**Kick-off: servo motor for machine-tool feed axes**

A machine-tool builder needs a brushless permanent-magnet servo motor with a holding brake, to drive feed axes directly or through a belt or gearbox. Some axes are vertical. We expect to make 3,000 a year.

**Duty**
- 37 N m continuously at standstill, 110 N m peak, and 7.3 kW at 2,000 rpm.
- Cogging below 2% of 37 N m, because it marks the work.
- Hold 50 N m with the supply gone; release from 24 V DC.
- On the shaft end: 1,050 N radially at mid-length and 350 N inward.
- 20,000 running hours without regreasing.

**Machine side**
- Spigot 180 j6; four 14 mm holes on a 215 mm circle, for M12 screws put in from the motor's side.
- Shaft end 32 k6 x 58, key 10 x 8 x 50, M12 centre thread.
- Room: 430 mm behind the mounting face; 110 mm from the axis on three sides and 170 mm on the fourth, where the cables arrive.
- At most 50 kg. It is hoisted into place.

**Converter side**
- 600 V link, 25 A continuous, 75 A peak, block commutation.
- It expects three position signals 120 electrical degrees apart, a three-phase speed voltage of 40 V at 2,000 rpm, and a thermistor trip.
- The customer's cables end in a six-pole power plug and an M23 twelve-pole signal plug.

**Surroundings and service**
- Air at 40 C, coolant spray, and oil at the mounting face; IP64. The machine supplies no cooling air or liquid.
- The customer's fitters must reach and reset the feedback with hand tools, with the motor still on the machine.

**Our shop**
We are motor builders, with winding, casting and machining in reach. Our lathe takes nothing longer than 300 mm, and on a 180 mm diameter it holds ±0.014 mm at best.

# The design

Stations are distances behind the mounting face.

**1. What the numbers ask for**

- Continuous torque: 37 N m. Peak: 110 N m. At 2,000 rpm, 7,300 W / 209 rad/s = 35 N m.
- Belt pull: with bearings centred at stations 30.5 and 308, the front one carries 1,050 x 337 / 277.5 = 1,275 N and the rear one 225 N.
- The converter limits the current, so the winding needs at least 37 / 25 = 1.5 N m/A.

**2. Enough torque in the length allowed**

The rotor carries samarium-cobalt tiles 4 mm thick in a 108 mm stator bore, over a core 166 mm long. The shear at the magnets is 37 / (2π x 0.0528² x 0.166) = 12.7 kPa, a moderate value for a motor cooled only by its skin.

Ferrite tiles of about 0.4 T, against 1.05 T, would need 166 x 1.05 / 0.4 = 436 mm of core. That alone exceeds the 430 mm allowed.

The stator has 18 slots for six poles, with six 12-turn coils in series per phase. At about 0.7 T in the gap, two conducting phases give 288 conductors x 0.7 x 0.166 x 0.053 = 1.8 N m/A. I expect 1.65 with warm magnets, so:

- 37 N m takes 22 A and 110 N m takes 67 A.
- The voltage at 2,000 rpm is 1.65 x 209 = 345 V, which leaves the 600 V link room to drive current.
- Teeth 9 mm wide carry 0.7 x 18.85 / 9 = 1.5 T.

**3. Cogging**

One slot per pole and phase cogs strongly, every 20 degrees. Skewed slots would cure it but hinder coils that are drawn in. Instead the tiles stand in four rows, each turned 5 degrees from the last. Stainless pins between the poles place them; steel that carries flux would short neighbouring poles. Glue and a 0.4 mm glass band hold the tiles, leaving 0.8 mm of free gap.

**4. A 415 mm shaft on a 300 mm lathe**

The shaft is made in two lengths, 248 and 165 mm, both shrunk into one steel rotor core. The drive length lies 94 mm in the core. Even at 30 MPa of contact pressure and 0.12 friction it holds π/2 x 45² x 94 x 30 x 0.12 = 1,080 N m, less about 11% for keyway and chamfers. Keys in the core's single keyway clock both lengths to the poles. The tail passes on no working torque; it carries a balance ring, the rear bearing and the feedback.

At the shaft end, keyway and centre thread leave about a 27 mm round with a 12 mm hole. The peak torque puts 16 x 110,000 x 27 / (π x (27⁴ - 12⁴)) = 30 MPa of shear on it, and the belt pull adds about 16 MPa of bending. Even tripled for the notches, the two combine to √(48² + 3 x 90²) = 163 MPa; C45 bears about 250 MPa in rotating bending.

**5. A body that fits the same lathe**

A housing in one piece with the flange would be 358 mm long, too long to turn. A cast barrel 286 mm deep with 1 degree of draft would also taper by 5 mm a side. I use an extruded 6063 housing, 286 mm long, between two cast shields.

Four M8 rods run through the profile's corner hollows, outside the sealed bore. Tightened to 10 N m, each pulls 10 / (0.2 x 0.008) = 6.3 kN. Friction at the joint then holds about 25,000 x 0.15 x 0.095 = 356 N m against the 110 N m peak. Warm-up adds an estimated 5 kN a rod.

The core is 0.25 mm oversize for its 174 mm bore and goes in with the housing at 130 C. Size limits put the fit between 0.18 and 0.33 mm. Aluminium outgrows steel by about 0.17 mm in service, so the loosest pair is the one to test.

**6. Mounting screws and tie rods on the same corners**

The front shield has a 190 mm square flange, a 182 mm neck and a lug plate for the rod nuts. Each rod lies in line with a mounting hole. Between the screw seat at 11.5 and the rod's end at 52.5 there are 41 mm, enough for an M12 x 30 hexagon screw, 37.5 mm long over its head. The thick flange suits gravity die casting in A356.

**7. Brake in front, feedback behind**

A bought 60 N m permanent-magnet brake fills the neck. At the tail it would put its torque through the second shaft joint and, if placed behind the feedback, block the fitter's way. Its body also clamps the front bearing's outer ring: it stands 0.3 mm off the shield's bosses, so eight M4 screws load the ring and not the bosses. Inward thrust passes from the shaft through the bonded seal sleeve, at 350 / (π x 35 x 19.5) = 0.16 MPa, to the bearing, and on to the screws at 350 / 8 = 44 N each. A shim of 0.5 to 1.5 mm sets the 0.3 mm release gap.

**8. Bearings and shaft seal**

The 6307 in front locates the shaft. With 0.56 x 1,275 + 2 x 350 = 1,414 N against a rating of about 33 kN, fatigue life is near 100,000 h. The 6206 at the rear slides under a 120 N wave washer, so the housing can grow. The lip seal runs on a hardened 45 mm sleeve at 4.7 m/s.

**9. Signals the converter understands**

Two six-pole magnet rings sit on a keyed hub at the tail. One drives a small three-phase generator. The other switches three Hall sensors 40 degrees apart, which is 120 electrical degrees with three pole pairs. Generator core and sensor board share one carrier, which turns 10 degrees each way to trim commutation. Four cover screws give access.

**10. Cables**

- Both connectors face forward from a die-cast block on the housing. The power connector is 51 mm across, so its axis lies 30 mm above the housing.
- Phase leads are 4 mm²; earth has its own screw.
- The brake pair passes the core in an insulating tube, outside a moulded cap that covers the front end winding.
- One thermistor per phase and the feedback share an eleven-core harness, plugged at the board.

**How the pieces are made at 3,000 a year**

- Rear shield, cover and connector block: A380 die castings, with draft; seats and threads machined where needed.
- Housing: extruded, sawn, bored and milled.
- Laminations: progressive die, varnish-bonded; 332 in the stator.
- Shafts, core, sleeve, rings, hub and carrier: turned; shaft seats ground, with run-outs for the wheel.
- Tie rods: at 320 mm too long for the lathe, so sawn from bar and threaded with a die.
- Winding cap: moulded PPS; slot wedges: sawn PPS profile.
- Gasket: die-cut FKM; connector cap seal: moulded FKM.
- Bought: magnets, brake, bearings, connectors, shaft seal, hoisting label, fasteners except the tie rods.

**Order of assembly**

1. Bond, insulate, wind and impregnate the stator; shrink it into the housing over its locating pin.
2. Shrink both shaft lengths into the core; when cold, fit pins, tiles and band; balance.
3. Fit shim, brake, bearings and sleeve, then the front shield.
4. Fit the rear shield with its rods. Guide the rotor in from the front, drawing the brake leads through, and tighten the nuts crosswise.
5. Fit the feedback hub and carrier, and clamp it.
6. Fit connector block, plugs, earth and cap; trim the commutation, then fit the rear cover and stick on the hoisting label.

**Check against the brief**

| Target | Verdict |
|---|---|
| 37 N m, 110 N m, 7.3 kW; 40 C air, no cooling supply | To be tested. The sensor board is estimated at 105 C; its sockets bear 125 C |
| 600 V link, 25 A, 75 A | Met by calculation at 345 V and 22 A; the 67 A peak is to be tested, since saturation would raise it |
| Cogging under 2% | To be tested; estimate 1.2% |
| Hold 50 N m, 24 V release | Release is at the brake's rated 24 V, but isn't shown hot, when its coil draws less current. Holding missed with the motor hot: the brake's 60 N m rating covers it when cold, but if heat takes 9% of its magnets' flux, 60 x 0.91² = 49.7 N m is left and a vertical axis may drop. Before release the brake's working temperature has to be found, and a brake chosen with its maker that guarantees 50 N m and release there, then tested hot; that may take a larger one in a longer neck, for which 430 - 385 = 45 mm is free |
| Shaft loads | Met by calculation: 163 MPa in the shaft against about 250, and 0.16 MPa on the sleeve's glue, where retaining adhesive bears over 5 MPa hot |
| 20,000 h | Met for fatigue; grease life to be tested |
| Spigot 180 j6 | Met by gauging: the lathe's ±0.014 can fall 0.003 mm below j6, so the limits are 179.989 and 180.014 mm, every spigot is gauged and any under 179.989 mm is rejected, at the cost of some scrapped shields |
| Holes, screw access, shaft end, key, centre thread | Met: 14 mm holes on 215 mm; 41 mm for a screw of 37.5 + 2.5 = 40 mm with its washer; shaft end 32.002 to 32.018 mm x 58; key 10 x 8 x 50; M12 |
| Room | Met: 385 of 430 mm behind the face; 97 of 110 mm at the rating plate's rivets; 153 of 170 mm on the cable side |
| 50 kg | Met on an estimate of 43 kg |
| Hoisting | Met only with a sling round the housing as well as the M10 thread by the flange; from the thread alone the motor hangs nose up and pulls the eyebolt sideways. A label under the rating plate shows both, with the sling just ahead of the connectors |
| Position, speed and thermistor signals | Provided; 40 V and switching angles to be tested |
| Customer's plugs | Met in number of poles, 4 + 2 and 12, and in the M23 size. The power plug's size and keying and both pin assignments have to be asked of the buyer |
| Coolant spray, oil at the face, IP64 | To be tested |
| Feedback service in place | Met: a 3 mm hexagon key undoes the four cover screws and the carrier's three. The cover comes off into the 45 mm behind it, so a longer neck must leave room for that |
| 3,000 a year | Tooling suits it; not costed |

The brake that this table asks for is not yet in the model, which still has the 60 N m one in the present neck.

Two service weaknesses stay open until the buyer has been asked about them. The brake leads have no plug of their own, so they must be freed at the power connector before the rotor comes out. The stator is shrunk in, so it is replaced together with its housing.

design.py (build123d, millimetres) builds the pieces and their assembly, and ends with product, the parts list, where each made piece names the folder of its shop programs. Its other words: bodies: what moves as one, the first standing still; joins: how the copies of a body hold; joints: a tree, each at 0 in the pose drawn; cables: drawn only; order: each copy with the way it comes from, and how far; show: about six seconds of the product at work; stands: false if it is held, hung or bolted down; mounted: what a wall, door or bench holds; part_of: the larger machine; in_place: wound, tied or threaded where it sits; yearly: how many are made in a year; spec: the ratings, loads, sizes and flows of such a product; drives: what moves each axis; tools: tool points with their payload; tolerances: datums, sizes and fits that matter, by piece. Part 1 of 3:

FILE: design.py
"""Brushless permanent-magnet servo motor, 190 flange, 37 N m, 2000 rpm, with holding brake and tachogenerator.

Round pieces have z along the shaft, toward the rear, and y up. A station is a distance behind the flange face.
The connector block and its seals have z up and y toward the rear.
"""
import functools
import math

from build123d import *


# ---- Frame
SQUARE, BODY_R = 190, 27
AXIS_HEIGHT = SQUARE / 2
HOUSING_AT, HOUSING_L = 72, 286
REAR_AT = HOUSING_AT + HOUSING_L
BAND_L, COVER_L = 9, 18
COVER_AT = REAR_AT + BAND_L
KEY_TURN = 112
STOCK, SHIELD_STOCK = 0.6, 1.2  # on faces that are machined: die castings, and the gravity-cast front shield
LEAD_IN = 0.5
DRAFT_OUT, DRAFT_IN, SHUT_OFF = 1, 2.5, 3.2
PILOT_PLAY, REGISTER_PLAY = 0.05, 0.08
SHRINK_FIT, HUB_FIT, BEARING_FIT, PIN_FIT, SLIP_FIT, GLUE_GAP = 0.06, 0.04, 0.015, 0.03, 0.03, 0.06
HOT_FIT = 0.25  # the core in the housing, which is heated to 130 C to take it; 0.08 is left with the housing at 115 C and the core at 125 C
SHEET_LIMITS = [-0.06, 0.065]  # on the core's diameter, so that its fit outlasts that heat
RING_FIT, RING_LIMITS = 0.09, [-0.025, 0]  # the aluminium balance rings on the shaft, and the limits of their bores
CORD, GLAND_STEP, GLAND_L = 2, 1.6, 2.7  # O-rings, squeezed by a fifth
REGISTER_D, REGISTER_L = 178, 5.5  # both shields in the housing
DOWEL_D, DOWEL_L, DOWEL_SUNK, DOWEL_HOLE, DOWEL_HOLE_L = 5, 12, 7, 5.2, 5.5  # ISO 2338, for shields and brake
HOUSING_DOWEL = (90, 34)  # one at each end clocks the shield

# ---- Front shield: flange FF215 and shaft end to IEC 60072
FLANGE_T, FLANGE_R, FLANGE_EDGE = 13, 17, 2.5
SPIGOT_D, SPIGOT_H = 180, 4
SPIGOT_LIMITS, SPIGOT_POSITION = [-0.011, 0.014], 0.04  # j6; the lathe can fall 0.003 below it, so every spigot is gauged
BOLT_CIRCLE, BOLT_HOLE, BOLT_SINK = 215, 14, 15.4
BOLT_SEAT_AT, BOLT_SEAT_D, BOLT_SEAT_CUTTER = 11.5, 26, 90  # the flange's back is faced for M12 washers
RECESS_D, RECESS_DEPTH, FLOOR_T = 170, 16, 4.5
FLOOR_BACK = RECESS_DEPTH + FLOOR_T
FLOOR_STEP_D, FLOOR_STEP_H = 110, 3
HUB_D, HUB_AT, HUB_BORE = 70, 1, 45.6
HUB_LOBE_W, HUB_LOBE_R, BOSS_WEB_W = 14, 39, 8
RIBS, RIB_W, RIB_AT = 16, 3.2, 3
BOSSES, BOSS_CIRCLE, BOSS_D, BOSS_AT = 8, 90, 13, 2
BOSS_HOLE, BOSS_DEPTH, BOSS_EDGE = 8.2, 15, 1
SEALING_RING = (4.1, 7.2, 1)  # a bonded seal under each screw in the bosses: its steel rim bears the preload
NECK_D, NECK_BORE, NECK_FILLET, NECK_RIB_W = 182, 171, 3, 6
WAIST_DRAFT = 1.5
LUG_AT, LUG_EDGE, NUT_AT = 61.5, 4, 62.5
LIFT_AT, LIFT_BOSS_D = 14, 27
LIFT_PAD_W, LIFT_PAD_R, LIFT_PAD_FROM, LIFT_PAD_TO = 15, 68, 6, 22.5
LIFT_THREAD_L, LIFT_DRILL_L = 19, 22
SEAL_AT = 5
SEAT_RING_D, SEAT_RING_END, BACK_BOSS_D = 89, 37.7, 12
BRAKE_DOWEL_R, BRAKE_DOWEL_TURNS, DOWEL_BOSS_D = 46, (22.5, 157.5), 11  # they let the brake on one way only
GUSSET_R, GUSSET_END = 78, 50
FILLET = 1.5

# ---- Housing
PROFILE_BORE, PROFILE_WALL, PROFILE_RING, PROFILE_FILLET = 170, 5, 187, 3
OPENING_W, OPENING_L, OPENING_R, OPENING_Y = 44, 30, 8, 48  # under the connector block
PLATE_L, PLATE_H, PLATE_T, PLATE_AT, PLATE_UP = 74, 26, 0.5, 114, 39  # DIN 825
PLATE_R, PLATE_HOLE = 0.5, 2.9
LABEL_L, LABEL_H, LABEL_T, LABEL_R, LABEL_UP = 74, 36, 0.2, 2, -12  # under the rating plate
RIVET_PITCH, RIVET_D, RIVET_L, RIVET_HEAD, RIVET_HEAD_H = 64, 2.5, 5, 4.6, 1.6
PORT_AT, PORT_DOWN, PORT_THREAD, PORT_SEAT_D, PORT_SEAT_L = 343, 25, 16, 22, 3
PLUG_HEAD, PLUG_L, PLUG_KEY, PLUG_KEY_L = 21, 12, 8, 7.5  # DIN 908
PIN_D, PIN_L, PIN_SUNK, PIN_BEHIND = 6, 10, 1, 8  # ISO 2338; one stands in the bore and clocks the core as that slides in
TUBE_D, TUBE_BORE, TUBE_L, TUBE_AT, TUBE_R, TUBE_PLAY = 5, 4, 210, 89, 85.4, 0.1  # leads the brake's pair past the core
ROD_D, ROD_AT, ROD_L, ROD_THREAD_L, ROD_CHAMFER = 8, 52.5, 320, 22, 0.8  # nuts tightened to 10 N m; the housing's heat adds 5 kN a rod

# ---- Rear shield and cover
WALL = 3.5
REAR_PLATE_T, WEB_T = 7, 3
POT_BORE, POT_DEPTH, POT_WALL, POT_PILOT_L, POT_DRAFT = 100, 35, 4, 6, 1.6
REAR_HUB_D, REAR_HUB_END, REAR_HOLE = 73, 60, 50
POT_RIBS, POT_RIB_R, POT_RIB_L = 6, 80, 28
ROD_BOSS_D, ROD_BOSS_L = 16, 16
COVER_PILOT_D, COVER_PILOT_L, COVER_EDGE, COVER_WALL = 170, 5, 5, 2.8
COVER_SCREW_R, COVER_SCREW_TURN, COVER_BOSS_D, COVER_SEAT = 103, 54.5, 12, 12
PRY_W, PRY_H, PRY_DEPTH, PRY_TURNS = 10, 2, 2.5, (0, 270)  # notches under the cover's rim, on the far side and below
GROMMET_R, GROMMET_TURN, GROMMET_HOLE, GROMMET_BORE, GROMMET_D, GROMMET_LIP, GROMMET_SLIT = 73, 75, 16, 6.5, 18.5, 2.5, 0.1  # the harness's plug passes the hole

# ---- Stator
CORE_AT, SHEETS, SHEET_T = 96, 332, 0.5
CORE_L = SHEETS * SHEET_T
CORE_END = CORE_AT + CORE_L
STATOR_D, STATOR_BORE, SLOTS = 174, 108, 18
SLOT_PITCH = 360 / SLOTS
TOOTH_W, MOUTH_W, MOUTH_R, SHOULDER_R, SLOT_R, SLOT_FILLET = 9, 3, 55, 56.5, 73, 1.8
NOTCH_W, NOTCH_DEPTH = PIN_D + 0.3, 4.5  # above for the lead tube, below for the pin
WEDGE_R, LINER_T, LINER_CUFF, LINER_LAP, RESIN_GAP = 57.8, 0.3, 3, 6, 0.3
DISC_D, DISC_BORE, DISC_T = 157, 108.4, 1  # their slots keep the liners off the sheets' burrs
COIL_SPAN, COIL_STRAIGHT, COIL_RISE, COIL_NOSE, COIL_WIDE, COIL_ROUND = 3 * SLOT_PITCH, 5, 26, 8, 17, 1.4
SLOT_LAYERS, END_LAYERS = (65.7, 66.6), (65.9, 67.3)  # where the top layer ends and the bottom layer begins
END_TURN_IN, END_TURN_R = 59.3, 75
END_TURN_L, NOSE_R = COIL_RISE + COIL_NOSE, 67
PAPER_R, PAPER_T, PAPER_ARC = 66, 0.3, 0.5  # phase paper: a ring between the layers, and a leaf beside each coil
LACE_W, LACE_T, LACE_IN, LACE_AT = 3, 0.3, 57.8, 3.5
SHROUD_D, SHROUD_T, SHROUD_PLAY, SHROUD_SKIRT_AT, SHROUD_BORE, SHROUD_LIP = 160.8, 2, 1, 44, 111.4, 8  # the cap over the front end turns
SHROUD_WEB_AT = CORE_AT - END_TURN_L - SHROUD_PLAY - SHROUD_T
PTC_W, PTC_T, PTC_L, PTC_AT = 4, 2.5, 10, 29
PTC_COILS = (SLOTS - 1, SLOTS, 1)  # neighbours, so one of each phase

# ---- Rotor
POLES, TILE_ROWS, TILE_ARC, TILE_T, TILE_GAP = 6, 4, 26, 4, 0.2
ROW_SKEW = SLOT_PITCH / TILE_ROWS  # the rows share out one period of the cogging
TILE_PIN_PROUD = 3.5  # a pin in each gap between poles places the tiles, which their like neighbours push against it
TILE_L = CORE_L / TILE_ROWS
AIR_GAP, BAND_T = 0.8, 0.4
TILE_D = STATOR_BORE - 2 * (AIR_GAP + BAND_T)
ROTOR_D = TILE_D - 2 * TILE_T
LIGHT_HOLE, LIGHT_CIRCLE = 16, 74
COUNTER_HOLE = 16.5  # the two holes opposite the keyway are wider, and balance its empty length
RING_D, RING_T = 104, 6
FRONT_BEARING, FRONT_BEARING_AT = (35, 80, 21), 20  # 6307
REAR_BEARING, REAR_BEARING_AT = (30, 62, 16), 300  # 6206
WAVE_OD, WAVE_ID, WAVE_T, WAVE_H = 61.6, 52.3, 0.7, 2.8  # its working height; it is 5.5 high when free
SLEEVE_D, SLEEVE_AT = 45, 0.5
SEAL_D, SEAL_W = 62, 8
CLIP_T, CLIP_GROOVE_D, CLIP_GROOVE_W = 1.5, 28.6, 1.6  # DIN 471

# ---- Shaft. The lathe takes 300, so it is two lengths shrunk into the core
END_D, END_L, END_CHAMFER = 32, 58, 1
END_FIT = 0.01  # the middle of k6
END_THREAD, END_THREAD_L, END_DRILL_L, END_SINK = 12, 28, 34, 16  # DIN 332 DR M12
BRAKE_SEAT_D, COLLAR_D, CORE_SEAT_D, TAIL_D, STUB_D = 42, 52, 45, 38, 20
COLLAR_L, DRIVE_END, TAIL_AT, STUB_AT, TAIL_END = 10, 190, 192, 324, 357
RELIEF_W, RELIEF_DEPTH = 2, 0.3  # run-outs for the grinding wheel
TAIL_THREAD, TAIL_THREAD_L, TAIL_DRILL_L = 8, 18, 22
# Keys to DIN 6885 A: width, height, length, depth in the shaft, station of the middle
SHAFT_KEY, BRAKE_KEY, TACHO_KEY = (10, 8, 50, 5, -29), (12, 8, 25, 5, 59), (6, 6, 20, 3.5, 341)
DRIVE_KEY, TAIL_KEY = (14, 9, 40, 5.5, 162), (14, 9, 40, 5.5, 220)  # both in the core's one keyway, so the tail is clocked to the poles
KEY_ROOM, KEY_FIT = 0.3, 0.02  # keyways P9

# ---- Brake
BRAKE_D, BRAKE_FRONT, BRAKE_SEAT, BRAKE_FACE, BRAKE_GAP = 150, 24, 38, 48, 0.3
BRAKE_RING_BORE, BRAKE_BORE, BRAKE_THREAD_L = 106, 66, 9
OUTLET_W, OUTLET_L, OUTLET_AT, OUTLET_R, BRAKE_LEAD_R = 8, 8, 33, 83.2, 81.7  # the leads leave outside the winding cap's skirt
BRAKE_COIL = (112, 132)
ARMATURE_T, ARMATURE_BORE, DIAPHRAGM_T = 6, 84, 0.8
BRAKE_HUB_D, BRAKE_HUB_AT, BRAKE_FLANGE_D, BRAKE_FLANGE_T = 60, 43, 102, 6
BRAKE_HUB_END = 76
BRAKE_SHIM = (42.1, 52, 1)  # DIN 988; chosen from 0.5 to 1.5 thick after measuring, to set the gap
COLLAR_AT = BRAKE_HUB_END + BRAKE_SHIM[2]

# ---- Tachogenerator and position sensor
TACHO_AT, TACHO_SHEETS, TACHO_SHEET_T = 336, 20, 0.5
TACHO_L = TACHO_SHEETS * TACHO_SHEET_T
TACHO_D, TACHO_BORE, TACHO_TOOTH, TACHO_MOUTH, TACHO_SLOT_FROM, TACHO_SLOT_R, TACHO_END_L = 84, 50.4, 5.5, 1.6, 27.5, 33, 6
TACHO_PLAY = 0.1  # for the adhesive round the core
TACHO_PIN_D, TACHO_PIN_L, TACHO_PIN_R, TACHO_PIN_AT, TACHO_NOTCH_W, TACHO_NOTCH_DEPTH = 3, 8, 40.6, 338, 3.1, 1.7  # they clock the core to the Hall switches
TACHO_MAGNET, POSITION_MAGNET = (42, 49, 12), (32, 48, 4)  # bore, outside, length
MAGNET_FLAT = 1  # in each ring's bore, under a north pole and in line with one of the rotor's
TACHO_HUB_L, TACHO_HUB_COLLAR = REAR_AT - STUB_AT, 45
END_WASHER = (8.4, 23, 4)  # DIN 6340 M8
CARRIER_D, CARRIER_T, CARRIER_BODY_D, CARRIER_BORE, CARRIER_L = 124, 3, 99.5, 80, 30  # its body is guided 8 before the core reaches the magnets
SET_R, SET_ARC, SET_TURNS = 56.5, 20, (30, 150, 270)  # keys, flats and pins time the commutation; these slots trim it
BOARD_D, BOARD_T, BOARD_BORE, BOARD_HOLE = 100, 1.6, 28, 3.2
BOARD_SCREW_R, BOARD_SCREW_TURNS, BOARD_THREAD_L, BOARD_DRILL_L = 44.5, (60, 180, 300), 8, 10
BOARD_AT = REAR_AT + CARRIER_T
HALL_R, HALL_TURNS = 20, (230, 270, 310)  # 40 degrees are 120 electrical
HALL_PHASES = "VWU"  # their signals: turning clockwise, seen from the front, each goes high as the voltage from its phase to the next rises through zero
LEAD_SLOT_L, LEAD_SLOT_W, LEAD_SLOT_AT = 14, 7, (-21, 24)  # the tachogenerator's plug passes through it
# Harwin Datamate L-Tek sockets, upright and latched: poles a row, rows, middle
HARNESS_SOCKET, TACHO_SOCKET, PTC_SOCKET = (6, 2, (0, 22)), (4, 1, (-29, -12)), (2, 1, (0, 30))
SOCKET_PITCH, SOCKET_END, SOCKET_SIDE, SOCKET_H, SOCKET_WALL, SOCKET_FLOOR, SOCKET_HOLE = 2, 1.75, 1.5, 5.5, 0.5, 1.5, 0.8
LATCH_W, LATCH_T, LATCH_BARB, PLUG_H, PLUG_PLAY = 2, 0.3, 0.4, 2.5, 0.05

# ---- Connector block
BLOCK_AT, BLOCK_W, BLOCK_L, BLOCK_H, BLOCK_EDGE = 264, 84, 82, 34, 1
SEAM, CAP_PAD_D = 1, 7.5  # the cap's screws clamp on pads, which set the seam
CAP_SEAL_T, CAP_SEAL_UPRIGHT = 1.25, 1.4  # free sizes in 60 Shore A, squeezed by 20 to 30%
CAP_LUGS, CAP_LUG_W, CAP_LUG_T, CAP_LUG_L, CAP_LUG_PLAY = (-15, -5, 5, 15), 3, 4, 3.5, 0.1  # inside the base's rear wall, they bear the push of the seal's upright runs
GROOVE_INSET, GROOVE_W, GROOVE_DEPTH, GROOVE_R = 2.5, 4, 1.5, 2.5  # in the housing, under the base's milled foot
GASKET_T, GASKET_W, GASKET_INSET = 2, 2.5, 0.7  # squeezed by a quarter
TRAY_H, STEP_Y, ARCH_Y = 16, 32, 5
ARCH_R, POWER_Z = 28, 30
WING_OUT, WING_PROUD, SIGNAL_X, SIGNAL_Z = 65, 1, -53, 19.5
FRONT_WALL, BASE_FLOOR, VAULT_R, REAR_STRIP = 7, 5, 24.5, 12
CAP_SCREWS = [(x, y) for x in (-35, 35) for y in (39, 75)]
BASE_SCREWS = [(-14, 22), (14, 22), (-22, 73), (22, 73)]
EARTH_SCREW = (7, 73)
CAP_BOSS_D, CAP_SEAT, CAP_THREAD_L, CAP_DRILL_L = 13, 29, 10, 12.5
CAP_FOOT = TRAY_H + SEAM
POWER_THREAD, SIGNAL_THREAD, CONNECTOR_THREAD_END, CONNECTOR_BORE_END = 36, 16, 11, 14  # both x 1.5
POWER_D, POWER_NOSE_D, POWER_NOSE_L, POWER_L, POWER_BORE, POWER_DEPTH, POWER_BACK_BORE = 51, 48, 5, 21, 42, 18, 30
POWER_KEYWAYS, KEYWAY_W, KEYWAY_DEPTH = (90, 48, 156, 233, 318), 3.5, 1.2
POWER_PINS = [(-9, -1), (0, -9.5), (9, -1), (0, 10)]  # U, V, W, earth
BRAKE_PINS = [(-9, 7.5), (9, 7.5)]
POWER_PIN_D, BRAKE_PIN_D, PIN_PROUD, PIN_BACK = 3.6, 2, 14, 14
SIGNAL_D, SIGNAL_BORE, SIGNAL_L, SIGNAL_DEPTH, SIGNAL_COLLAR_D, SIGNAL_COLLAR_L = 23, 19.5, 15, 11, 23, 5  # M23 x 1
SIGNAL_BACK_BORE, SIGNAL_PIN_D, SIGNAL_PIN_PROUD, SIGNAL_PIN_BACK = 12.5, 1, 8, 12
SIGNAL_RINGS = ((9, 5.2), (3, 2))  # pins, radius

# ---- Screws: ISO 4762 head and key by thread; clearance holes
HEADS = {3: (5.5, 2.5), 4: (7, 3), 8: (13, 6)}
CLEAR_M4, CLEAR_M8, COUNTERBORE_M4 = 4.5, 9, 7.5
LIFT_THREAD, LIFT_HEAD, LIFT_PLUG_L, LIFT_KEY = 10, 22.4, 16, 6  # ISO 10642
NUT_AF, NUT_H = 13, 6.8  # ISO 4032 M8
WASHER = (4.3, 9, 0.8)  # ISO 7089 M4
LOCK_WASHER = (4.1, 7.6, 0.9)  # DIN 127 B M4, pressed flat

FAR = 150
UP = (Align.CENTER, Align.CENTER, Align.MIN)
DOWN = (Align.CENTER, Align.CENTER, Align.MAX)


def tan(degrees):
    return math.tan(math.radians(degrees))


def polar(radius, degrees):
    return radius * math.cos(math.radians(degrees)), radius * math.sin(math.radians(degrees))


CORNERS = [polar(BOLT_CIRCLE / 2, 45 + 90 * k) for k in range(4)]
BOSS_PLACES = [polar(BOSS_CIRCLE / 2, 360 / BOSSES * k) for k in range(BOSSES)]
BRAKE_DOWELS = [polar(BRAKE_DOWEL_R, a) for a in BRAKE_DOWEL_TURNS]
COVER_SCREWS = [polar(COVER_SCREW_R, COVER_SCREW_TURN + 90 * k) for k in range(4)]
SET_SCREWS = [polar(SET_R, a) for a in SET_TURNS]
BOARD_SCREWS = [polar(BOARD_SCREW_R, a) for a in BOARD_SCREW_TURNS]
ROTOR_HOLES = [polar(LIGHT_CIRCLE / 2, 360 / POLES * k) for k in range(POLES)]
LIGHT_HOLES, COUNTER_HOLES = ROTOR_HOLES[:-2], ROTOR_HOLES[-2:]
SIGNAL_FACE = -WING_PROUD - SIGNAL_COLLAR_L
CONNECTOR_BORES = [(0, 0, POWER_Z, POWER_THREAD), (SIGNAL_X, SIGNAL_FACE, SIGNAL_Z, SIGNAL_THREAD)]
SIGNAL_PINS = [polar(r, 90 + 360 / n * k) for n, r in SIGNAL_RINGS for k in range(n)]
GROMMET_AT = polar(GROMMET_R, GROMMET_TURN)


def section(points, plane=Plane.XZ):
    """A closed outline; a third number rounds that corner."""
    with BuildSketch(plane) as sketch:
        outline = [p[:2] for p in points]
        area = sum(a[0] * b[1] - b[0] * a[1] for a, b in zip(outline, outline[1:] + outline[:1]))
        Polygon(*(outline if area > 0 else outline[::-1]), align=None)
        for u, v, radius in (p for p in points if len(p) > 2):
            fillet(sketch.vertices().sort_by_distance((u, v, 0))[0], radius)
    return sketch.sketch


def half_section(rows):
    """The half section of a turned piece, from rows of diameter and z."""
    return section([(d / 2, *rest) for d, *rest in rows])


def ring(bore, outside, length):
    with BuildPart() as part:
        Cylinder(outside / 2, length, align=UP)
        Hole(bore / 2)
    return part.part


def tapped(diameter, pitch, thread_length, drill_length):
    """A blind tapped hole from z = 0 downward, with the drill's point."""
    core = round(diameter - pitch, 1)
    with BuildPart() as hole:
        revolve(half_section([(0, 0), (diameter, 0), (diameter, -thread_length), (core, -thread_length), (core, -drill_length), (0, -drill_length - core / 2 * tan(20))]), Axis.Z)
    return hole.part


def blind(diameter, length):
    """A blind hole from z = 0 downward, with the point of the jig's drill."""
    with BuildPart() as hole:
        revolve(half_section([(0, 0), (diameter, 0), (diameter, -length), (0, -length - diameter / 2 * tan(31))]), Axis.Z)
    return hole.part


def facing(place, z, way):
    """A plane at a place across the axis, its z along the axis (1) or against it (-1)."""
    return Plane((*place, z), z_dir=(0, 0, way))


def radial(radius, degrees, z):
    """A plane on a cylinder about the axis, its z outward."""
    return Plane((*polar(radius, degrees), z), x_dir=(0, 0, 1), z_dir=(*polar(1, degrees), 0))


def corner_rooms(wall, ring_d, plane=Plane.XY):
    """The four hollows between a ring and the corners of the body."""
    with BuildSketch(plane) as rooms:
        RectangleRounded(SQUARE - 2 * wall, SQUARE - 2 * wall, BODY_R - wall)
        Circle(ring_d / 2, mode=Mode.SUBTRACT)
        fillet(rooms.vertices().filter_by(lambda v: abs(math.hypot(v.X, v.Y) - ring_d / 2) < 0.01), PROFILE_FILLET)
    return rooms.sketch


# ======== Front shield
def shield_waist():
    """The room between flange and lugs, which the two slides of the die form."""
    lean = (FAR - NECK_D / 2) * tan(WAIST_DRAFT)
    return section([(NECK_D / 2, FLANGE_T + 0.4, NECK_FILLET), (FAR, FLANGE_T + 0.4 - lean), (FAR, LUG_AT + 0.2 + lean), (NECK_D / 2, LUG_AT + 0.2, NECK_FILLET)])


def lifting_core():
    """The pin on the upper slide, which cores the lifting thread and its countersink."""
    sink = LIFT_HEAD - 3 * SHIELD_STOCK
    with BuildPart() as pin:
        revolve(half_section([(0, 0), (sink, 0), (7, (7 - sink) / 2), (6, 1 - LIFT_DRILL_L), (0, 1 - LIFT_DRILL_L)]), Axis.Z)
    return Plane((0, SQUARE / 2, LIFT_AT), z_dir=(0, 1, 0)) * pin.part


@functools.cache
def front_shield_casting():
    end = HOUSING_AT + REGISTER_L
    with BuildPart() as shield:
        # Lug plate, flange and neck
        with BuildSketch(Plane.XY.offset(LUG_AT)):
            RectangleRounded(SQUARE + 0.1, SQUARE + 0.1, BODY_R)
        extrude(amount=HOUSING_AT + SHIELD_STOCK - LUG_AT, taper=0.7)
        fillet(shield.faces().sort_by(Axis.Z)[0].edges(), LUG_EDGE)
        with BuildSketch(Plane.XY.offset(FLANGE_T + 0.3)):
            RectangleRounded(SQUARE, SQUARE, FLANGE_R)
        flange = extrude(amount=-FLANGE_T - 0.3 - SHIELD_STOCK, taper=DRAFT_OUT, mode=Mode.PRIVATE).solid()
        add(flange.fillet(FLANGE_EDGE, flange.faces().filter_by(Plane.XY).edges()))
        with Locations((0, 0, FLANGE_T / 2)):
            Cylinder(NECK_D / 2 + NECK_FILLET + 0.2, HOUSING_AT - FLANGE_T / 2, align=UP)
        revolve(shield_waist(), Axis.Z, mode=Mode.SUBTRACT)
        # Spigot and register
        revolve(half_section([(0, -SPIGOT_H), (SPIGOT_D + 2 * SHIELD_STOCK, -SPIGOT_H), (SPIGOT_D + 2 * SHIELD_STOCK + 0.4, 0), (0, 0)]), Axis.Z)
        revolve(half_section([(0, HOUSING_AT), (REGISTER_D + 2 * SHIELD_STOCK + 0.4, HOUSING_AT), (REGISTER_D + 2 * SHIELD_STOCK, end), (0, end)]), Axis.Z)
        # The lifting boss, and four ribs on the neck
        with BuildSketch(Plane.XY.offset(FLANGE_T - 1)):
            with PolarLocations(SQUARE / 2 - 0.2, 4):
                Polygon((0, -NECK_RIB_W / 2), (0, NECK_RIB_W / 2), (-6, NECK_RIB_W / 2 + 0.5), (-6, -NECK_RIB_W / 2 - 0.5), align=None)
        extrude(amount=LUG_AT + LUG_EDGE + 1 - FLANGE_T)
        with Locations(Plane((0, SQUARE / 2, LIFT_AT), z_dir=(0, -1, 0))):
            Cone(LIFT_BOSS_D / 2 - 0.5, LIFT_BOSS_D / 2, 8, align=UP)
        # Recess and hub; brake room and bearing seat
        slope = tan(DRAFT_IN)
        step = RECESS_DEPTH - FLOOR_STEP_H
        revolve(section([(HUB_D / 2 - 0.3, -SPIGOT_H), (RECESS_D / 2, -SPIGOT_H), (RECESS_D / 2 - (RECESS_DEPTH + SPIGOT_H) * slope, RECESS_DEPTH, FILLET),
                         (FLOOR_STEP_D / 2 + 1, RECESS_DEPTH, 1), (FLOOR_STEP_D / 2, step, 1), (HUB_D / 2 + step * slope, step, FILLET)]), Axis.Z, mode=Mode.SUBTRACT)
        with Locations((0, 0, HUB_AT - SHIELD_STOCK)):
            Cylinder(BOSS_CIRCLE / 2, SPIGOT_H + HUB_AT, align=DOWN, mode=Mode.SUBTRACT)
        seat_end = SEAT_RING_END + SHIELD_STOCK
        revolve(section([(0, end), (NECK_BORE / 2, end), (NECK_BORE / 2 - (end - FLOOR_BACK) * tan(WAIST_DRAFT), FLOOR_BACK, FILLET),
                         (SEAT_RING_D / 2 + 0.5, FLOOR_BACK, FILLET), (SEAT_RING_D / 2, seat_end), (0, seat_end)]), Axis.Z, mode=Mode.SUBTRACT)
        # Radial ribs, screw bosses, gussets, and the pad under the lifting thread
        root = RIB_W / 2 + (RECESS_DEPTH - RIB_AT) * slope
        flank = [(RIB_W / 2, RIB_AT, 1), (root, RECESS_DEPTH + 0.1, FILLET), (root + FILLET + 0.1, RECESS_DEPTH + 0.1), (root + FILLET + 0.1, RECESS_DEPTH + 1)]
        rib = extrude(section(flank + [(-u, *rest) for u, *rest in flank[::-1]], Plane.YZ.offset(HUB_D / 2 - 1)), (RECESS_D - HUB_D) / 2 + 2, mode=Mode.PRIVATE)
        with PolarLocations(0, RIBS):
            add(rib)
        boss = revolve(section([(0, BOSS_AT), (BOSS_D / 2, BOSS_AT, BOSS_EDGE), (BOSS_D / 2 + 0.6, RECESS_DEPTH + 1), (0, RECESS_DEPTH + 1)]), Axis.Z, mode=Mode.PRIVATE)
        with Locations(BOSS_PLACES):
            add(boss)
        # A web ties each boss to the hub; above and below, the hub's face runs out in a lobe
        with BuildSketch(Plane.XY.offset(RIB_AT - 0.5)):
            with PolarLocations(HUB_D / 2 + 2.5, BOSSES):
                Rectangle(7, BOSS_WEB_W)
        extrude(amount=RECESS_DEPTH - RIB_AT, taper=-DRAFT_IN)
        with BuildSketch(Plane.XY.offset(HUB_AT - SHIELD_STOCK)):
            RectangleRounded(HUB_LOBE_W, 2 * HUB_LOBE_R, 2)
        extrude(amount=RECESS_DEPTH, taper=-DRAFT_IN)
        with Locations([(x, y, seat_end) for x, y in BOSS_PLACES]):
            Cone(BACK_BOSS_D / 2 + 0.4, BACK_BOSS_D / 2, seat_end - FLOOR_BACK + 1, align=DOWN)
        with Locations([(x, y, seat_end) for x, y in BRAKE_DOWELS]):
            Cone(DOWEL_BOSS_D / 2 + 0.4, DOWEL_BOSS_D / 2, seat_end - FLOOR_BACK + 1, align=DOWN)
        with BuildSketch(Plane.XY.offset(FLOOR_BACK - 1)):
            with Locations(((GUSSET_R + NECK_BORE / 2 + 1) / 2, 0)):
                Rectangle(NECK_BORE / 2 + 1 - GUSSET_R, RIB_W + 1.6)
        with BuildSketch(Plane.XY.offset(GUSSET_END)):
            with Locations((NECK_BORE / 2 - 0.5, 0)):
                Rectangle(3, RIB_W - 0.6)
        gusset = loft(mode=Mode.PRIVATE)
        with PolarLocations(0, BOSSES, 180 / BOSSES):
            add(gusset)
        for face in (LIFT_PAD_FROM, LIFT_PAD_TO):
            with BuildSketch(Plane.XY.offset(RECESS_DEPTH + FLOOR_T / 2)):
                with Locations((0, (LIFT_PAD_R + NECK_BORE / 2 + 2) / 2)):
                    RectangleRounded(LIFT_PAD_W + 1, NECK_BORE / 2 + 2 - LIFT_PAD_R, 3)
            extrude(amount=face - RECESS_DEPTH - FLOOR_T / 2, taper=DRAFT_IN)
        # Cored bores and holes
        add(lifting_core(), mode=Mode.SUBTRACT)
        bearing, seal, bore = FRONT_BEARING[1] - 2 * SHIELD_STOCK, SEAL_D - 2 * SHIELD_STOCK, HUB_BORE - 2 * SHIELD_STOCK
        revolve(half_section([(0, -SPIGOT_H), (bore - 0.8, -SPIGOT_H), (bore - 0.8, HUB_AT - SHIELD_STOCK), (bore, SEAL_AT + SHIELD_STOCK), (seal - 1.2, SEAL_AT + SHIELD_STOCK), (seal, FRONT_BEARING_AT + SHIELD_STOCK),
                              (bearing - 1.1, FRONT_BEARING_AT + SHIELD_STOCK), (bearing, seat_end), (0, seat_end)]), Axis.Z, mode=Mode.SUBTRACT)
        with Locations([(x, y, BOSS_AT) for x, y in BOSS_PLACES]):
            Cone(BOSS_HOLE / 2 - 1.1, BOSS_HOLE / 2 - 1.5, BOSS_DEPTH - SHIELD_STOCK - BOSS_AT, align=UP, mode=Mode.SUBTRACT)
        with Locations([(x, y, -SHIELD_STOCK) for x, y in CORNERS]):
            Cone(BOLT_HOLE / 2 - 1.1, BOLT_HOLE / 2 - 1.7, FLANGE_T + 3, align=UP, mode=Mode.SUBTRACT)
        with Locations([(x, y, HOUSING_AT + SHIELD_STOCK) for x, y in CORNERS]):
            Cone(CLEAR_M8 / 2 - 1.6, CLEAR_M8 / 2 - 1.1, HOUSING_AT + SHIELD_STOCK - LUG_AT, align=DOWN, mode=Mode.SUBTRACT)
    return shield.part


# Turned profiles: diameter and z, from the free end inward
FLANGE_PROFILE = [(SPIGOT_D - 2 * LEAD_IN, -SPIGOT_H), (SPIGOT_D, LEAD_IN - SPIGOT_H), (SPIGOT_D, 0)]
HUB_PROFILE = [(2 * HUB_LOBE_R + 4, HUB_AT), (HUB_BORE, HUB_AT)]
REGISTER_PROFILE = [(REGISTER_D - 1, REGISTER_L), (REGISTER_D - REGISTER_PLAY, REGISTER_L - 1), (REGISTER_D - REGISTER_PLAY, 0)]
FRONT_SEAT_PROFILE = [(BOSS_CIRCLE + BACK_BOSS_D + 2, SEAT_RING_END), (FRONT_BEARING[1] + 2 * LEAD_IN, SEAT_RING_END), (FRONT_BEARING[1], SEAT_RING_END - LEAD_IN),
                      (FRONT_BEARING[1], FRONT_BEARING_AT), (SEAL_D + 1, FRONT_BEARING_AT), (SEAL_D, FRONT_BEARING_AT - 1.5), (SEAL_D, SEAL_AT), (HUB_BORE, SEAL_AT), (HUB_BORE, HUB_AT - 1)]
BOLT_SEAT_R = (BOLT_CIRCLE - BOLT_SEAT_D + BOLT_SEAT_CUTTER) / 2  # where the cutter stands


def outer_stock(profile):
    """What the lathe takes off round a spigot and the face at its foot."""
    return half_section([*profile, (2 * FAR, profile[-1][1]), (2 * FAR, profile[0][1])])


def bore_stock(profile, mouth):
    """What the lathe takes out of a bore that opens toward mouth."""
    start = [(0, mouth)] + ([(profile[0][0], mouth)] if mouth != profile[0][1] else [])
    return half_section([*start, *profile, (0, profile[-1][1])])


def make_front_shield():
    with BuildPart() as shield:
        add(front_shield_casting())
        revolve(outer_stock(FLANGE_PROFILE), Axis.Z, mode=Mode.SUBTRACT)
        revolve(bore_stock(HUB_PROFILE, -SPIGOT_H), Axis.Z, mode=Mode.SUBTRACT)
        revolve(outer_stock([(d, HOUSING_AT + z) for d, z in REGISTER_PROFILE]), Axis.Z, mode=Mode.SUBTRACT)
        revolve(bore_stock(FRONT_SEAT_PROFILE, SEAT_RING_END + 3), Axis.Z, mode=Mode.SUBTRACT)
        # Each mounting hole lies in line with a tie rod; its drill goes on to face the nut's seat
        with Locations(CORNERS):
            Cylinder(BOLT_HOLE / 2, NUT_AT, align=UP, mode=Mode.SUBTRACT)
            Cylinder(CLEAR_M8 / 2, HOUSING_AT, align=UP, mode=Mode.SUBTRACT)
            Cone(BOLT_SINK / 2, 0, BOLT_SINK / 2, align=UP, mode=Mode.SUBTRACT)
        with Locations((0, 0, BOLT_SEAT_AT)), PolarLocations(BOLT_SEAT_R, 4, 45):
            Cylinder(BOLT_SEAT_CUTTER / 2, FLANGE_T / 2, align=UP, mode=Mode.SUBTRACT)
        with Locations([(x, y, SEAT_RING_END) for x, y in BRAKE_DOWELS]):
            add(blind(DOWEL_D - PIN_FIT, DOWEL_SUNK), mode=Mode.SUBTRACT)
        with Locations((*HOUSING_DOWEL, HOUSING_AT)):
            add(blind(DOWEL_HOLE, DOWEL_HOLE_L), mode=Mode.SUBTRACT)
        with Locations(BOSS_PLACES):
            Cylinder(BOSS_HOLE / 2, BOSS_DEPTH, align=UP, mode=Mode.SUBTRACT)
            Cylinder(CLEAR_M4 / 2, SEAT_RING_END, align=UP, mode=Mode.SUBTRACT)
        with Locations(Plane((0, SQUARE / 2, LIFT_AT), z_dir=(0, 1, 0))):
            add(tapped(LIFT_THREAD, 1.5, LIFT_THREAD_L, LIFT_DRILL_L), mode=Mode.SUBTRACT)
            Cone(LIFT_THREAD / 2, LIFT_HEAD / 2, (LIFT_HEAD - LIFT_THREAD) / 2, align=DOWN, mode=Mode.SUBTRACT)
    return shield.part


# ======== Housing: z = 0 at its front face
def mouth(d, length):
    """A register's bore with the gland for its O-ring: diameter and depth."""
    return [(d + 2 * GLAND_STEP + 1, 0), (d + 2 * GLAND_STEP, LEAD_IN), (d + 2 * GLAND_STEP, GLAND_L), (d, GLAND_L), (d, length + 0.5)]


HOUSING_REAR_BORE = mouth(REGISTER_D, REGISTER_L) + [(PROFILE_BORE - 1, REGISTER_L + 0.5)]
HOUSING_FRONT_BORE = mouth(REGISTER_D, REGISTER_L) + [(STATOR_D + 1.5, REGISTER_L + 0.5), (STATOR_D, REGISTER_L + 3), (STATOR_D, CORE_END - HOUSING_AT), (PROFILE_BORE - 1, CORE_END - HOUSING_AT)]
BLOCK_TAPS = [(-x, BLOCK_AT + y - HOUSING_AT) for x, y in [*BASE_SCREWS, EARTH_SCREW]]
RIVET_STATIONS = [PLATE_AT - RIVET_PITCH / 2, PLATE_AT + RIVET_PITCH / 2]
STATOR_PIN_AT = CORE_AT + PIN_BEHIND


def block_plan(inset):
    """The corners of the block's foot with its wing, moved inward; they are rounded about the same centres as the groove."""
    side, wing, step, rear = BLOCK_W / 2 - inset, inset - WING_OUT, STEP_Y - inset, BLOCK_L - inset
    out, hollow = GROOVE_R + GROOVE_INSET - inset, GROOVE_R - GROOVE_INSET + inset
    return [(side, inset, out), (side, rear, out), (-side, rear, out), (-side, step, hollow), (wing, step, out), (wing, inset, out)]


def block_frame(inset, width, plane):
    with BuildSketch(plane) as frame:
        add(section(block_plan(inset), Plane.XY))
        add(section(block_plan(inset + width), Plane.XY), mode=Mode.SUBTRACT)
    return frame.sketch


def housing_section():
    with BuildSketch() as profile:
        RectangleRounded(SQUARE, SQUARE, BODY_R)
        Circle(PROFILE_BORE / 2, mode=Mode.SUBTRACT)
        add(corner_rooms(PROFILE_WALL, PROFILE_RING), mode=Mode.SUBTRACT)
        with Locations((0, TUBE_R)):
            Circle((TUBE_D + TUBE_PLAY) / 2, mode=Mode.SUBTRACT)
    return profile.sketch


def make_housing():
    top, side = SQUARE / 2, -SQUARE / 2
    through = (SQUARE - PROFILE_BORE) / 2 + 10
    with BuildPart() as housing:
        extrude(housing_section(), HOUSING_L)
        revolve(bore_stock(HOUSING_FRONT_BORE, 0), Axis.Z, mode=Mode.SUBTRACT)
        revolve(bore_stock([(d, HOUSING_L - z) for d, z in HOUSING_REAR_BORE], HOUSING_L), Axis.Z, mode=Mode.SUBTRACT)
        with Locations(facing(HOUSING_DOWEL, 0, -1), facing(HOUSING_DOWEL, HOUSING_L, 1)):
            add(blind(DOWEL_D - PIN_FIT, DOWEL_SUNK), mode=Mode.SUBTRACT)
        extrude(block_frame(GROOVE_INSET - GROOVE_W / 2, GROOVE_W, Plane((0, top, BLOCK_AT - HOUSING_AT), x_dir=(-1, 0, 0), z_dir=(0, 1, 0))), -GROOVE_DEPTH, mode=Mode.SUBTRACT)
        with BuildSketch(Plane((0, top, BLOCK_AT + OPENING_Y - HOUSING_AT), x_dir=(1, 0, 0), z_dir=(0, 1, 0))):
            RectangleRounded(OPENING_W, OPENING_L, OPENING_R)
        extrude(amount=-through, mode=Mode.SUBTRACT)
        with Locations([Plane((x, top, z), z_dir=(0, 1, 0)) for x, z in BLOCK_TAPS]):
            Hole(2, through)
        with Locations(radial(top, 270, STATOR_PIN_AT - HOUSING_AT)):
            Hole((PIN_D - PIN_FIT) / 2, through)
        with Locations([Plane((side, PLATE_UP, z - HOUSING_AT), z_dir=(-1, 0, 0)) for z in RIVET_STATIONS]):
            Hole(RIVET_D / 2, RIVET_L + 1)
        with Locations(Plane((side, -PORT_DOWN, PORT_AT - HOUSING_AT), z_dir=(-1, 0, 0))):
            CounterBoreHole(PORT_THREAD / 2, PORT_SEAT_D / 2, PORT_SEAT_L, through)
    return housing.part


def make_tie_rod():
    with BuildPart() as rod:
        Cylinder(ROD_D / 2, ROD_L, align=UP)
        chamfer(rod.edges().filter_by(GeomType.CIRCLE), ROD_CHAMFER)
    return rod.part


def make_rating_plate():
    with BuildPart() as plate:
        with BuildSketch():
            RectangleRounded(PLATE_L, PLATE_H, PLATE_R)
            with GridLocations(RIVET_PITCH, 0, 2, 1):
                Circle(PLATE_HOLE / 2, mode=Mode.SUBTRACT)
        extrude(amount=PLATE_T)
    return plate.part


def make_hoisting_label():
    """Its print shows an M10 eyebolt by the flange and a sling round the housing, just ahead of the connectors."""
    with BuildPart() as label:
        with BuildSketch():
            RectangleRounded(LABEL_L, LABEL_H, LABEL_R)
        extrude(amount=LABEL_T)
    return label.part


# ======== Rear shield: z = 0 where it seats on the housing; its rim is the band that shows
WAVE_SEAT = REAR_BEARING_AT + REAR_BEARING[2] + WAVE_H - REAR_AT
REAR_SEAT_D = REAR_BEARING[1] + 0.02  # H6: the outer ring slides
REAR_SEAT_PROFILE = [(REAR_SEAT_D + 2, -REAR_HUB_END), (REAR_SEAT_D, 1 - REAR_HUB_END), (REAR_SEAT_D, WAVE_SEAT), (REAR_HOLE - 2, WAVE_SEAT)]
COVER_SEAT_PROFILE = [(d, BAND_L - z) for d, z in mouth(COVER_PILOT_D, COVER_PILOT_L)] + [(COVER_PILOT_D - 4, BAND_L - COVER_PILOT_L - 0.5)]
CARRIER_SEAT_PROFILE = [(CARRIER_D + 4, 0), (POT_BORE + 2, 0), (POT_BORE, -1), (POT_BORE, -CARRIER_L - 1), (POT_BORE - 4, -CARRIER_L - 3)]
SET_THREAD_L, SET_DRILL_L = 11, 14


@functools.cache
def rear_shield_casting():
    slope, web_back = tan(POT_DRAFT), WEB_T - REGISTER_L
    pot_in, pot_out, floor = POT_BORE / 2 - STOCK, POT_BORE / 2 + POT_WALL, -POT_DEPTH - POT_WALL
    inner, seat = COVER_PILOT_D / 2 - STOCK, REAR_BEARING[1] / 2 - STOCK
    with BuildPart() as shield:
        with BuildSketch(Plane.XY.offset(-STOCK)):
            RectangleRounded(SQUARE, SQUARE, BODY_R)
        extrude(amount=BAND_L + STOCK, taper=DRAFT_OUT)
        extrude(corner_rooms(WALL, PROFILE_RING, Plane.XY.offset(BAND_L)), REAR_PLATE_T - BAND_L, taper=DRAFT_IN, mode=Mode.SUBTRACT)
        # Register, pot and bearing hub from the front; the sensor chamber from the rear
        revolve(section([(0, 0), (REGISTER_D / 2 + STOCK, 0), (REGISTER_D / 2 + STOCK / 2, -REGISTER_L), (pot_out, -REGISTER_L, FILLET), (pot_out - POT_DEPTH * slope, floor, 4),
                         (REAR_HUB_D / 2 + 0.5, floor, FILLET), (REAR_HUB_D / 2, -REAR_HUB_END), (seat + 0.3, -REAR_HUB_END), (seat - 0.5, WAVE_SEAT - STOCK), (0, WAVE_SEAT - STOCK)]), Axis.Z)
        revolve(section([(0, BAND_L), (inner + 0.2, BAND_L), (inner - 0.4, web_back, 1), (CARRIER_D / 2 + 1, web_back), (CARRIER_D / 2 + 0.6, STOCK), (pot_in + 0.2, STOCK),
                         (pot_in + 0.2 - POT_DEPTH * slope, -POT_DEPTH, FILLET), (REAR_HOLE / 2 + 0.3, -POT_DEPTH), (REAR_HOLE / 2, WAVE_SEAT - STOCK), (0, WAVE_SEAT - STOCK)]), Axis.Z, mode=Mode.SUBTRACT)
        with BuildSketch(Plane.XY.offset(1 - REGISTER_L)):
            with Locations(((pot_out - 2 + POT_RIB_R) / 2, 0)):
                Rectangle(POT_RIB_R - pot_out + 2, WALL + 1)
        with BuildSketch(Plane.XY.offset(-REGISTER_L - POT_RIB_L)):
            with Locations((pot_out - 1, 0)):
                Rectangle(2, WALL - 1)
        rib = loft(mode=Mode.PRIVATE)
        with PolarLocations(0, POT_RIBS, SET_TURNS[0]):
            add(rib)
        with Locations([(x, y, 1 - REGISTER_L) for x, y in SET_SCREWS]):
            Cone(4.5, 5, SET_DRILL_L - 1, align=DOWN)
        with Locations([(x, y, 1) for x, y in CORNERS]):
            Cone(ROD_BOSS_D / 2 + 0.5, ROD_BOSS_D / 2, ROD_BOSS_L - 1, align=UP)
        with Locations([(x, y, 1) for x, y in COVER_SCREWS]):
            Cone(COVER_BOSS_D / 2 - 0.6, COVER_BOSS_D / 2 - 1, BAND_L - 1, align=UP)
        with BuildSketch(Plane.XY.offset(BAND_L - PRY_H)):
            with Locations([Location(polar(SQUARE / 2, a), a) for a in PRY_TURNS]):
                RectangleRounded(2 * PRY_DEPTH, PRY_W, 1)
        extrude(amount=PRY_H, taper=-DRAFT_IN, mode=Mode.SUBTRACT)
        # Cored holes
        with Locations([(x, y, ROD_BOSS_L) for x, y in CORNERS]):
            Cone(2.4, 3.1, ROD_BOSS_L + STOCK, align=DOWN, mode=Mode.SUBTRACT)
        with Locations((*GROMMET_AT, web_back)):
            Cone(GROMMET_HOLE / 2, GROMMET_HOLE / 2 + 0.1, WEB_T, align=DOWN, mode=Mode.SUBTRACT)
    return shield.part


def make_rear_shield():
    with BuildPart() as shield:
        add(rear_shield_casting())
        revolve(outer_stock([(d, -z) for d, z in REGISTER_PROFILE]), Axis.Z, mode=Mode.SUBTRACT)
        revolve(bore_stock(REAR_SEAT_PROFILE, -REAR_HUB_END), Axis.Z, mode=Mode.SUBTRACT)
        revolve(bore_stock(COVER_SEAT_PROFILE, BAND_L), Axis.Z, mode=Mode.SUBTRACT)
        revolve(bore_stock(CARRIER_SEAT_PROFILE, 2), Axis.Z, mode=Mode.SUBTRACT)
        with Locations(CORNERS):
            Cylinder(ROD_D / 2, ROD_BOSS_L, align=UP, mode=Mode.SUBTRACT)
        with Locations(COVER_SCREWS):
            Cylinder(2, BAND_L, align=UP, mode=Mode.SUBTRACT)
        with Locations(SET_SCREWS):
            add(tapped(4, 0.7, SET_THREAD_L, SET_DRILL_L), mode=Mode.SUBTRACT)
        with Locations(facing(HOUSING_DOWEL, 0, -1)):
            add(blind(DOWEL_HOLE, DOWEL_HOLE_L), mode=Mode.SUBTRACT)
    return shield.part


# ======== Rear cover: z = 0 where it seats
COVER_PROFILE = [(COVER_PILOT_D - 1, -COVER_PILOT_L), (COVER_PILOT_D - REGISTER_PLAY, 1 - COVER_PILOT_L), (COVER_PILOT_D - REGISTER_PLAY, 0)]


@functools.cache
def rear_cover_casting():
    inside, ring_in = COVER_L - WALL, COVER_PILOT_D / 2 - COVER_WALL + 0.5
    with BuildPart() as cover:
        with BuildSketch(Plane.XY.offset(-STOCK)):
            RectangleRounded(SQUARE - 0.2, SQUARE - 0.2, BODY_R)
        extrude(amount=COVER_L + STOCK, taper=DRAFT_OUT)
        fillet(cover.faces().sort_by(Axis.Z)[-1].edges(), COVER_EDGE)
        with BuildSketch(Plane.XY.offset(-STOCK)):
            RectangleRounded(SQUARE - 2 * COVER_WALL, SQUARE - 2 * COVER_WALL, BODY_R - COVER_WALL)
        room = extrude(amount=inside + STOCK, taper=DRAFT_IN, mode=Mode.PRIVATE)
        add(room.solid().fillet(FILLET, room.faces().sort_by(Axis.Z)[-1].edges()), mode=Mode.SUBTRACT)
        # The ring wall carries the pilot and closes the O-ring's gland
        ring_out = COVER_PILOT_D / 2 + GLAND_STEP + 0.9
        revolve(section([(ring_in, -COVER_PILOT_L), (COVER_PILOT_D / 2 + STOCK / 2, -COVER_PILOT_L), (COVER_PILOT_D / 2 + STOCK, -STOCK), (ring_out - 0.2, -STOCK),
                         (ring_out + 0.3, inside + 0.1, 1), (ring_out + 1.4, inside + 0.1), (ring_out + 1.4, inside + 1), (ring_in - 2.5, inside + 1), (ring_in - 2.5, inside + 0.1), (ring_in - 0.8, inside + 0.1, FILLET)]), Axis.Z)
        # Each screw boss is tied to the wall beside it
        with BuildSketch(Plane.XY.offset(-STOCK)):
            with PolarLocations(0, 4):
                with Locations((COVER_SCREWS[0][0], COVER_SCREWS[0][1] + 2)):
                    RectangleRounded(COVER_BOSS_D - 1, COVER_BOSS_D + 3, 3)
        extrude(amount=inside + 0.5 + STOCK, taper=-DRAFT_IN)
        with Locations([(x, y, COVER_L) for x, y in COVER_SCREWS]):
            Cone(COUNTERBORE_M4 / 2, COUNTERBORE_M4 / 2 + 0.3, COVER_L - COVER_SEAT, align=DOWN, mode=Mode.SUBTRACT)
        with Locations([(x, y, -STOCK) for x, y in COVER_SCREWS]):
            Cone(CLEAR_M4 / 2 + 0.55, CLEAR_M4 / 2, COVER_SEAT + STOCK, align=UP, mode=Mode.SUBTRACT)
    return cover.part

def make_rear_cover():
    with BuildPart() as cover:
        add(rear_cover_casting())
        revolve(outer_stock(COVER_PROFILE), Axis.Z, mode=Mode.SUBTRACT)
    return cover.part


# ======== Stator
def slot_half(x, tooth=TOOTH_W):
    """Half the width of a slot between parallel teeth, x from the axis."""
    return x * tan(SLOT_PITCH / 2) - tooth / 2 / math.cos(math.radians(SLOT_PITCH / 2))


def both_sides(half):
    return half + [(p[0], -p[1], *p[2:]) for p in half[::-1]]


STATOR_SLOT = both_sides([(STATOR_BORE / 2 - 1, -MOUTH_W / 2), (MOUTH_R, -MOUTH_W / 2, 0.3), (SHOULDER_R, -slot_half(SHOULDER_R), 0.5), (SLOT_R, -slot_half(SLOT_R), SLOT_FILLET)])
STATOR_NOTCH = both_sides([(STATOR_D / 2 - NOTCH_DEPTH, -NOTCH_W / 2, 0.5), (STATOR_D / 2 + 1, -NOTCH_W / 2)])
NOTCH_TURNS = (90, 270)
WEDGE = both_sides([(MOUTH_R + RESIN_GAP + 0.05, -MOUTH_W / 2), (SHOULDER_R + RESIN_GAP, RESIN_GAP - slot_half(SHOULDER_R)), (WEDGE_R, RESIN_GAP - slot_half(SHOULDER_R))])
WEDGE_L = CORE_L + 2 * LINER_CUFF


def lamination(outside, bore, thickness, slot, notch=None, turns=()):
    with BuildPart() as sheet:
        with BuildSketch():
            Circle(outside / 2)
            Circle(bore / 2, mode=Mode.SUBTRACT)
            with PolarLocations(0, SLOTS):
                add(section(slot, Plane.XY), mode=Mode.SUBTRACT)
            for turn in turns:
                add(section(notch, Plane.XY), rotation=turn, mode=Mode.SUBTRACT)
        extrude(amount=thickness)
    return sheet.part


def make_stator_lamination():
    return lamination(STATOR_D + HOT_FIT, STATOR_BORE, SHEET_T, STATOR_SLOT, STATOR_NOTCH, NOTCH_TURNS)


DISC_SLOT = both_sides([(STATOR_BORE / 2 - 1, -MOUTH_W / 2), WEDGE[0], (WEDGE[1][0], RESIN_GAP - slot_half(WEDGE[1][0])), (SLOT_R - RESIN_GAP, RESIN_GAP - slot_half(SLOT_R - RESIN_GAP), SLOT_FILLET - RESIN_GAP)])


def make_end_disc():
    return lamination(DISC_D, DISC_BORE, DISC_T, DISC_SLOT)


def in_slot(inner, outer, inset):
    """The corners of a part of the slot, inset from its flanks."""
    return both_sides([(inner, inset - slot_half(inner)), (outer, inset - slot_half(outer))])


def make_slot_liner():
    """Its two lips are folded over each other behind the wedge."""
    def outline(inner, inset):
        a, b, c, d = in_slot(inner, SLOT_R - inset, inset)
        return section([a, (*b, SLOT_FILLET - inset), (*c, SLOT_FILLET - inset), d], Plane.XY)

    with BuildPart() as liner:
        with BuildSketch():
            add(outline(WEDGE_R, RESIN_GAP))
            add(outline(WEDGE_R - 1, RESIN_GAP + LINER_T), mode=Mode.SUBTRACT)
            for side, x in ((1, WEDGE_R), (-1, WEDGE_R + LINER_T + 0.02)):
                root = slot_half(x) - RESIN_GAP - LINER_T / 2
                with Locations((x + LINER_T / 2, side * (root - LINER_LAP / 2) / 2)):
                    Rectangle(LINER_T, root + LINER_LAP / 2)
        extrude(amount=WEDGE_L)
    return liner.part


def make_slot_wedge():
    with BuildPart() as wedge:
        extrude(section(WEDGE, Plane.XY), WEDGE_L)
    return wedge.part


COIL_STEPS = 4


def end_turn_steps():
    """Along an end turn: the share of the half span that is left, and the height over the core."""
    return [(1 - k / COIL_STEPS, COIL_STRAIGHT + (COIL_RISE - COIL_STRAIGHT) * k / COIL_STEPS) for k in range(COIL_STEPS + 1)]


def nose_turn(coil):
    """The angle of a coil's nose; coils count from 1."""
    return (SLOT_PITCH * (coil - 1) + COIL_SPAN / 2) % 360


def make_coil():
    """A lap coil of 12 turns, drawn as one bundle: one side lies at the top of a slot, the other three slots on at the bottom. z = 0 amid the core."""
    def bundle(corners, turn, z):
        return section([(*p, COIL_ROUND) for p in corners], Plane.XY.offset(z).rotated((0, 0, turn)))

    def spread(inner, outer):
        return both_sides([polar(inner, -COIL_WIDE / 2), polar(outer, -COIL_WIDE / 2)])

    inset, first, top = RESIN_GAP + LINER_T + 0.02, WEDGE_R + 2 * LINER_T + 0.04, CORE_L / 2 + COIL_RISE
    layers = [(-COIL_SPAN / 2, in_slot(first, SLOT_LAYERS[0], inset), spread(END_TURN_IN, END_LAYERS[0])),
              (COIL_SPAN / 2, in_slot(SLOT_LAYERS[1], SLOT_R - inset, inset), spread(END_LAYERS[1], END_TURN_R))]
    with BuildPart() as coil:
        for turn, side, end_turn in layers:
            rows = [(end_turn if share < 1 else side, turn * share, CORE_L / 2 + rise) for share, rise in end_turn_steps()]
            loft([bundle(c, a, -z) for c, a, z in rows[::-1]] + [bundle(c, a, z) for c, a, z in rows], ruled=True)
        near, far = polar(END_TURN_IN, COIL_WIDE / 2)[0], polar(END_TURN_R, COIL_WIDE / 2)[0]
        for way in (1, -1):
            with BuildSketch(Plane.XY.offset(way * top)):
                add(section([(*p, COIL_ROUND) for p in spread(END_TURN_IN, END_TURN_R)], Plane.XY))
            nose = extrude(amount=way * COIL_NOSE, mode=Mode.PRIVATE)
            knuckle = section([(near - 0.1, 0), (far + 0.1, 0), (far + 0.1, way * (top + COIL_NOSE), 6), (near - 0.1, way * (top + COIL_NOSE), 6)])
            add(nose & extrude(knuckle, END_TURN_R, both=True, mode=Mode.PRIVATE))
    return coil.part


def make_phase_paper(way):
    """Tape woven through one end winding, so that no two phases touch. z = 0 on the core's face; way is 1 at the rear and -1 in front."""
    def strip(inner, outer, turn, z):
        a, b = turn + COIL_WIDE / 2, turn + COIL_WIDE / 2 + PAPER_ARC
        return section([polar(inner, a), polar(outer, a), polar(outer, b), polar(inner, b)], Plane.XY.offset(way * z))

    middle = PAPER_R + 0.75 * PAPER_T
    with BuildPart() as leaf:
        for inner, outer, turn in ((END_TURN_IN, middle, -COIL_SPAN / 2), (middle, END_TURN_R, COIL_SPAN / 2)):
            loft([strip(inner, outer, turn * share, rise) for share, rise in end_turn_steps()], ruled=True)
        extrude(strip(END_TURN_IN, END_TURN_R, 0, COIL_RISE), way * COIL_NOSE, dir=(0, 0, 1))
    with BuildPart() as paper:
        revolve(section([(PAPER_R, way * COIL_STRAIGHT), (PAPER_R + PAPER_T, way * COIL_STRAIGHT), (PAPER_R + PAPER_T, way * COIL_RISE), (PAPER_R, way * COIL_RISE)]), Axis.Z)
        with PolarLocations(0, SLOTS, nose_turn(1)):
            add(leaf.part)
    return paper.part


def make_lacing():
    """A stitch round the end winding over every tooth, and the tape's run between them. z = 0 on the core's face."""
    def loop(inset):
        near, far, low, high = LACE_IN + inset, END_TURN_R + 2 * LACE_T - inset, LACE_AT + inset, END_TURN_L + LACE_T - inset
        return section([(near, low, 1 - inset), (far, low, 1 - inset), (far, high, 6 - inset), (near, high, 6 - inset)])

    with BuildPart() as stitch:
        extrude(loop(0), LACE_W / 2, both=True)
        extrude(loop(LACE_T), LACE_W, both=True, mode=Mode.SUBTRACT)
    with BuildPart() as lacing:
        with Locations((0, 0, END_TURN_L / 2)):
            add(ring(2 * END_TURN_R + LACE_T, 2 * END_TURN_R + 3 * LACE_T, LACE_W))
        with PolarLocations(0, SLOTS, nose_turn(1)):
            add(stitch.part)
    return lacing.part


def make_winding_cap():
    """It shuts the front end turns off from the brake, and its skirt keeps the brake's leads off the armature. z = 0 on the web's front."""
    out, bore, rim, skirt = SHROUD_D / 2, SHROUD_BORE / 2, CORE_AT - SHROUD_WEB_AT, SHROUD_SKIRT_AT - SHROUD_WEB_AT
    inside, draft, lip = out - SHROUD_T - 0.2, 0.35, SHROUD_T + SHROUD_LIP
    with BuildPart() as cap:
        revolve(section([(bore, 0), (inside, 0, 1), (inside + draft, skirt), (out - draft, skirt), (out, 0), (out - draft, rim), (inside + draft, rim), (inside, SHROUD_T, 1),
                         (bore + SHROUD_T - 0.2, SHROUD_T, 1), (bore + SHROUD_T - 0.4, lip), (bore + 0.2, lip)]), Axis.Z)
    return cap.part


def make_thermistor():
    """z = 0 on the face that lies against its coil."""
    with BuildPart() as bead:
        Box(PTC_L, PTC_W, PTC_T, align=UP)
        fillet(bead.edges(), 0.6)
    return bead.part
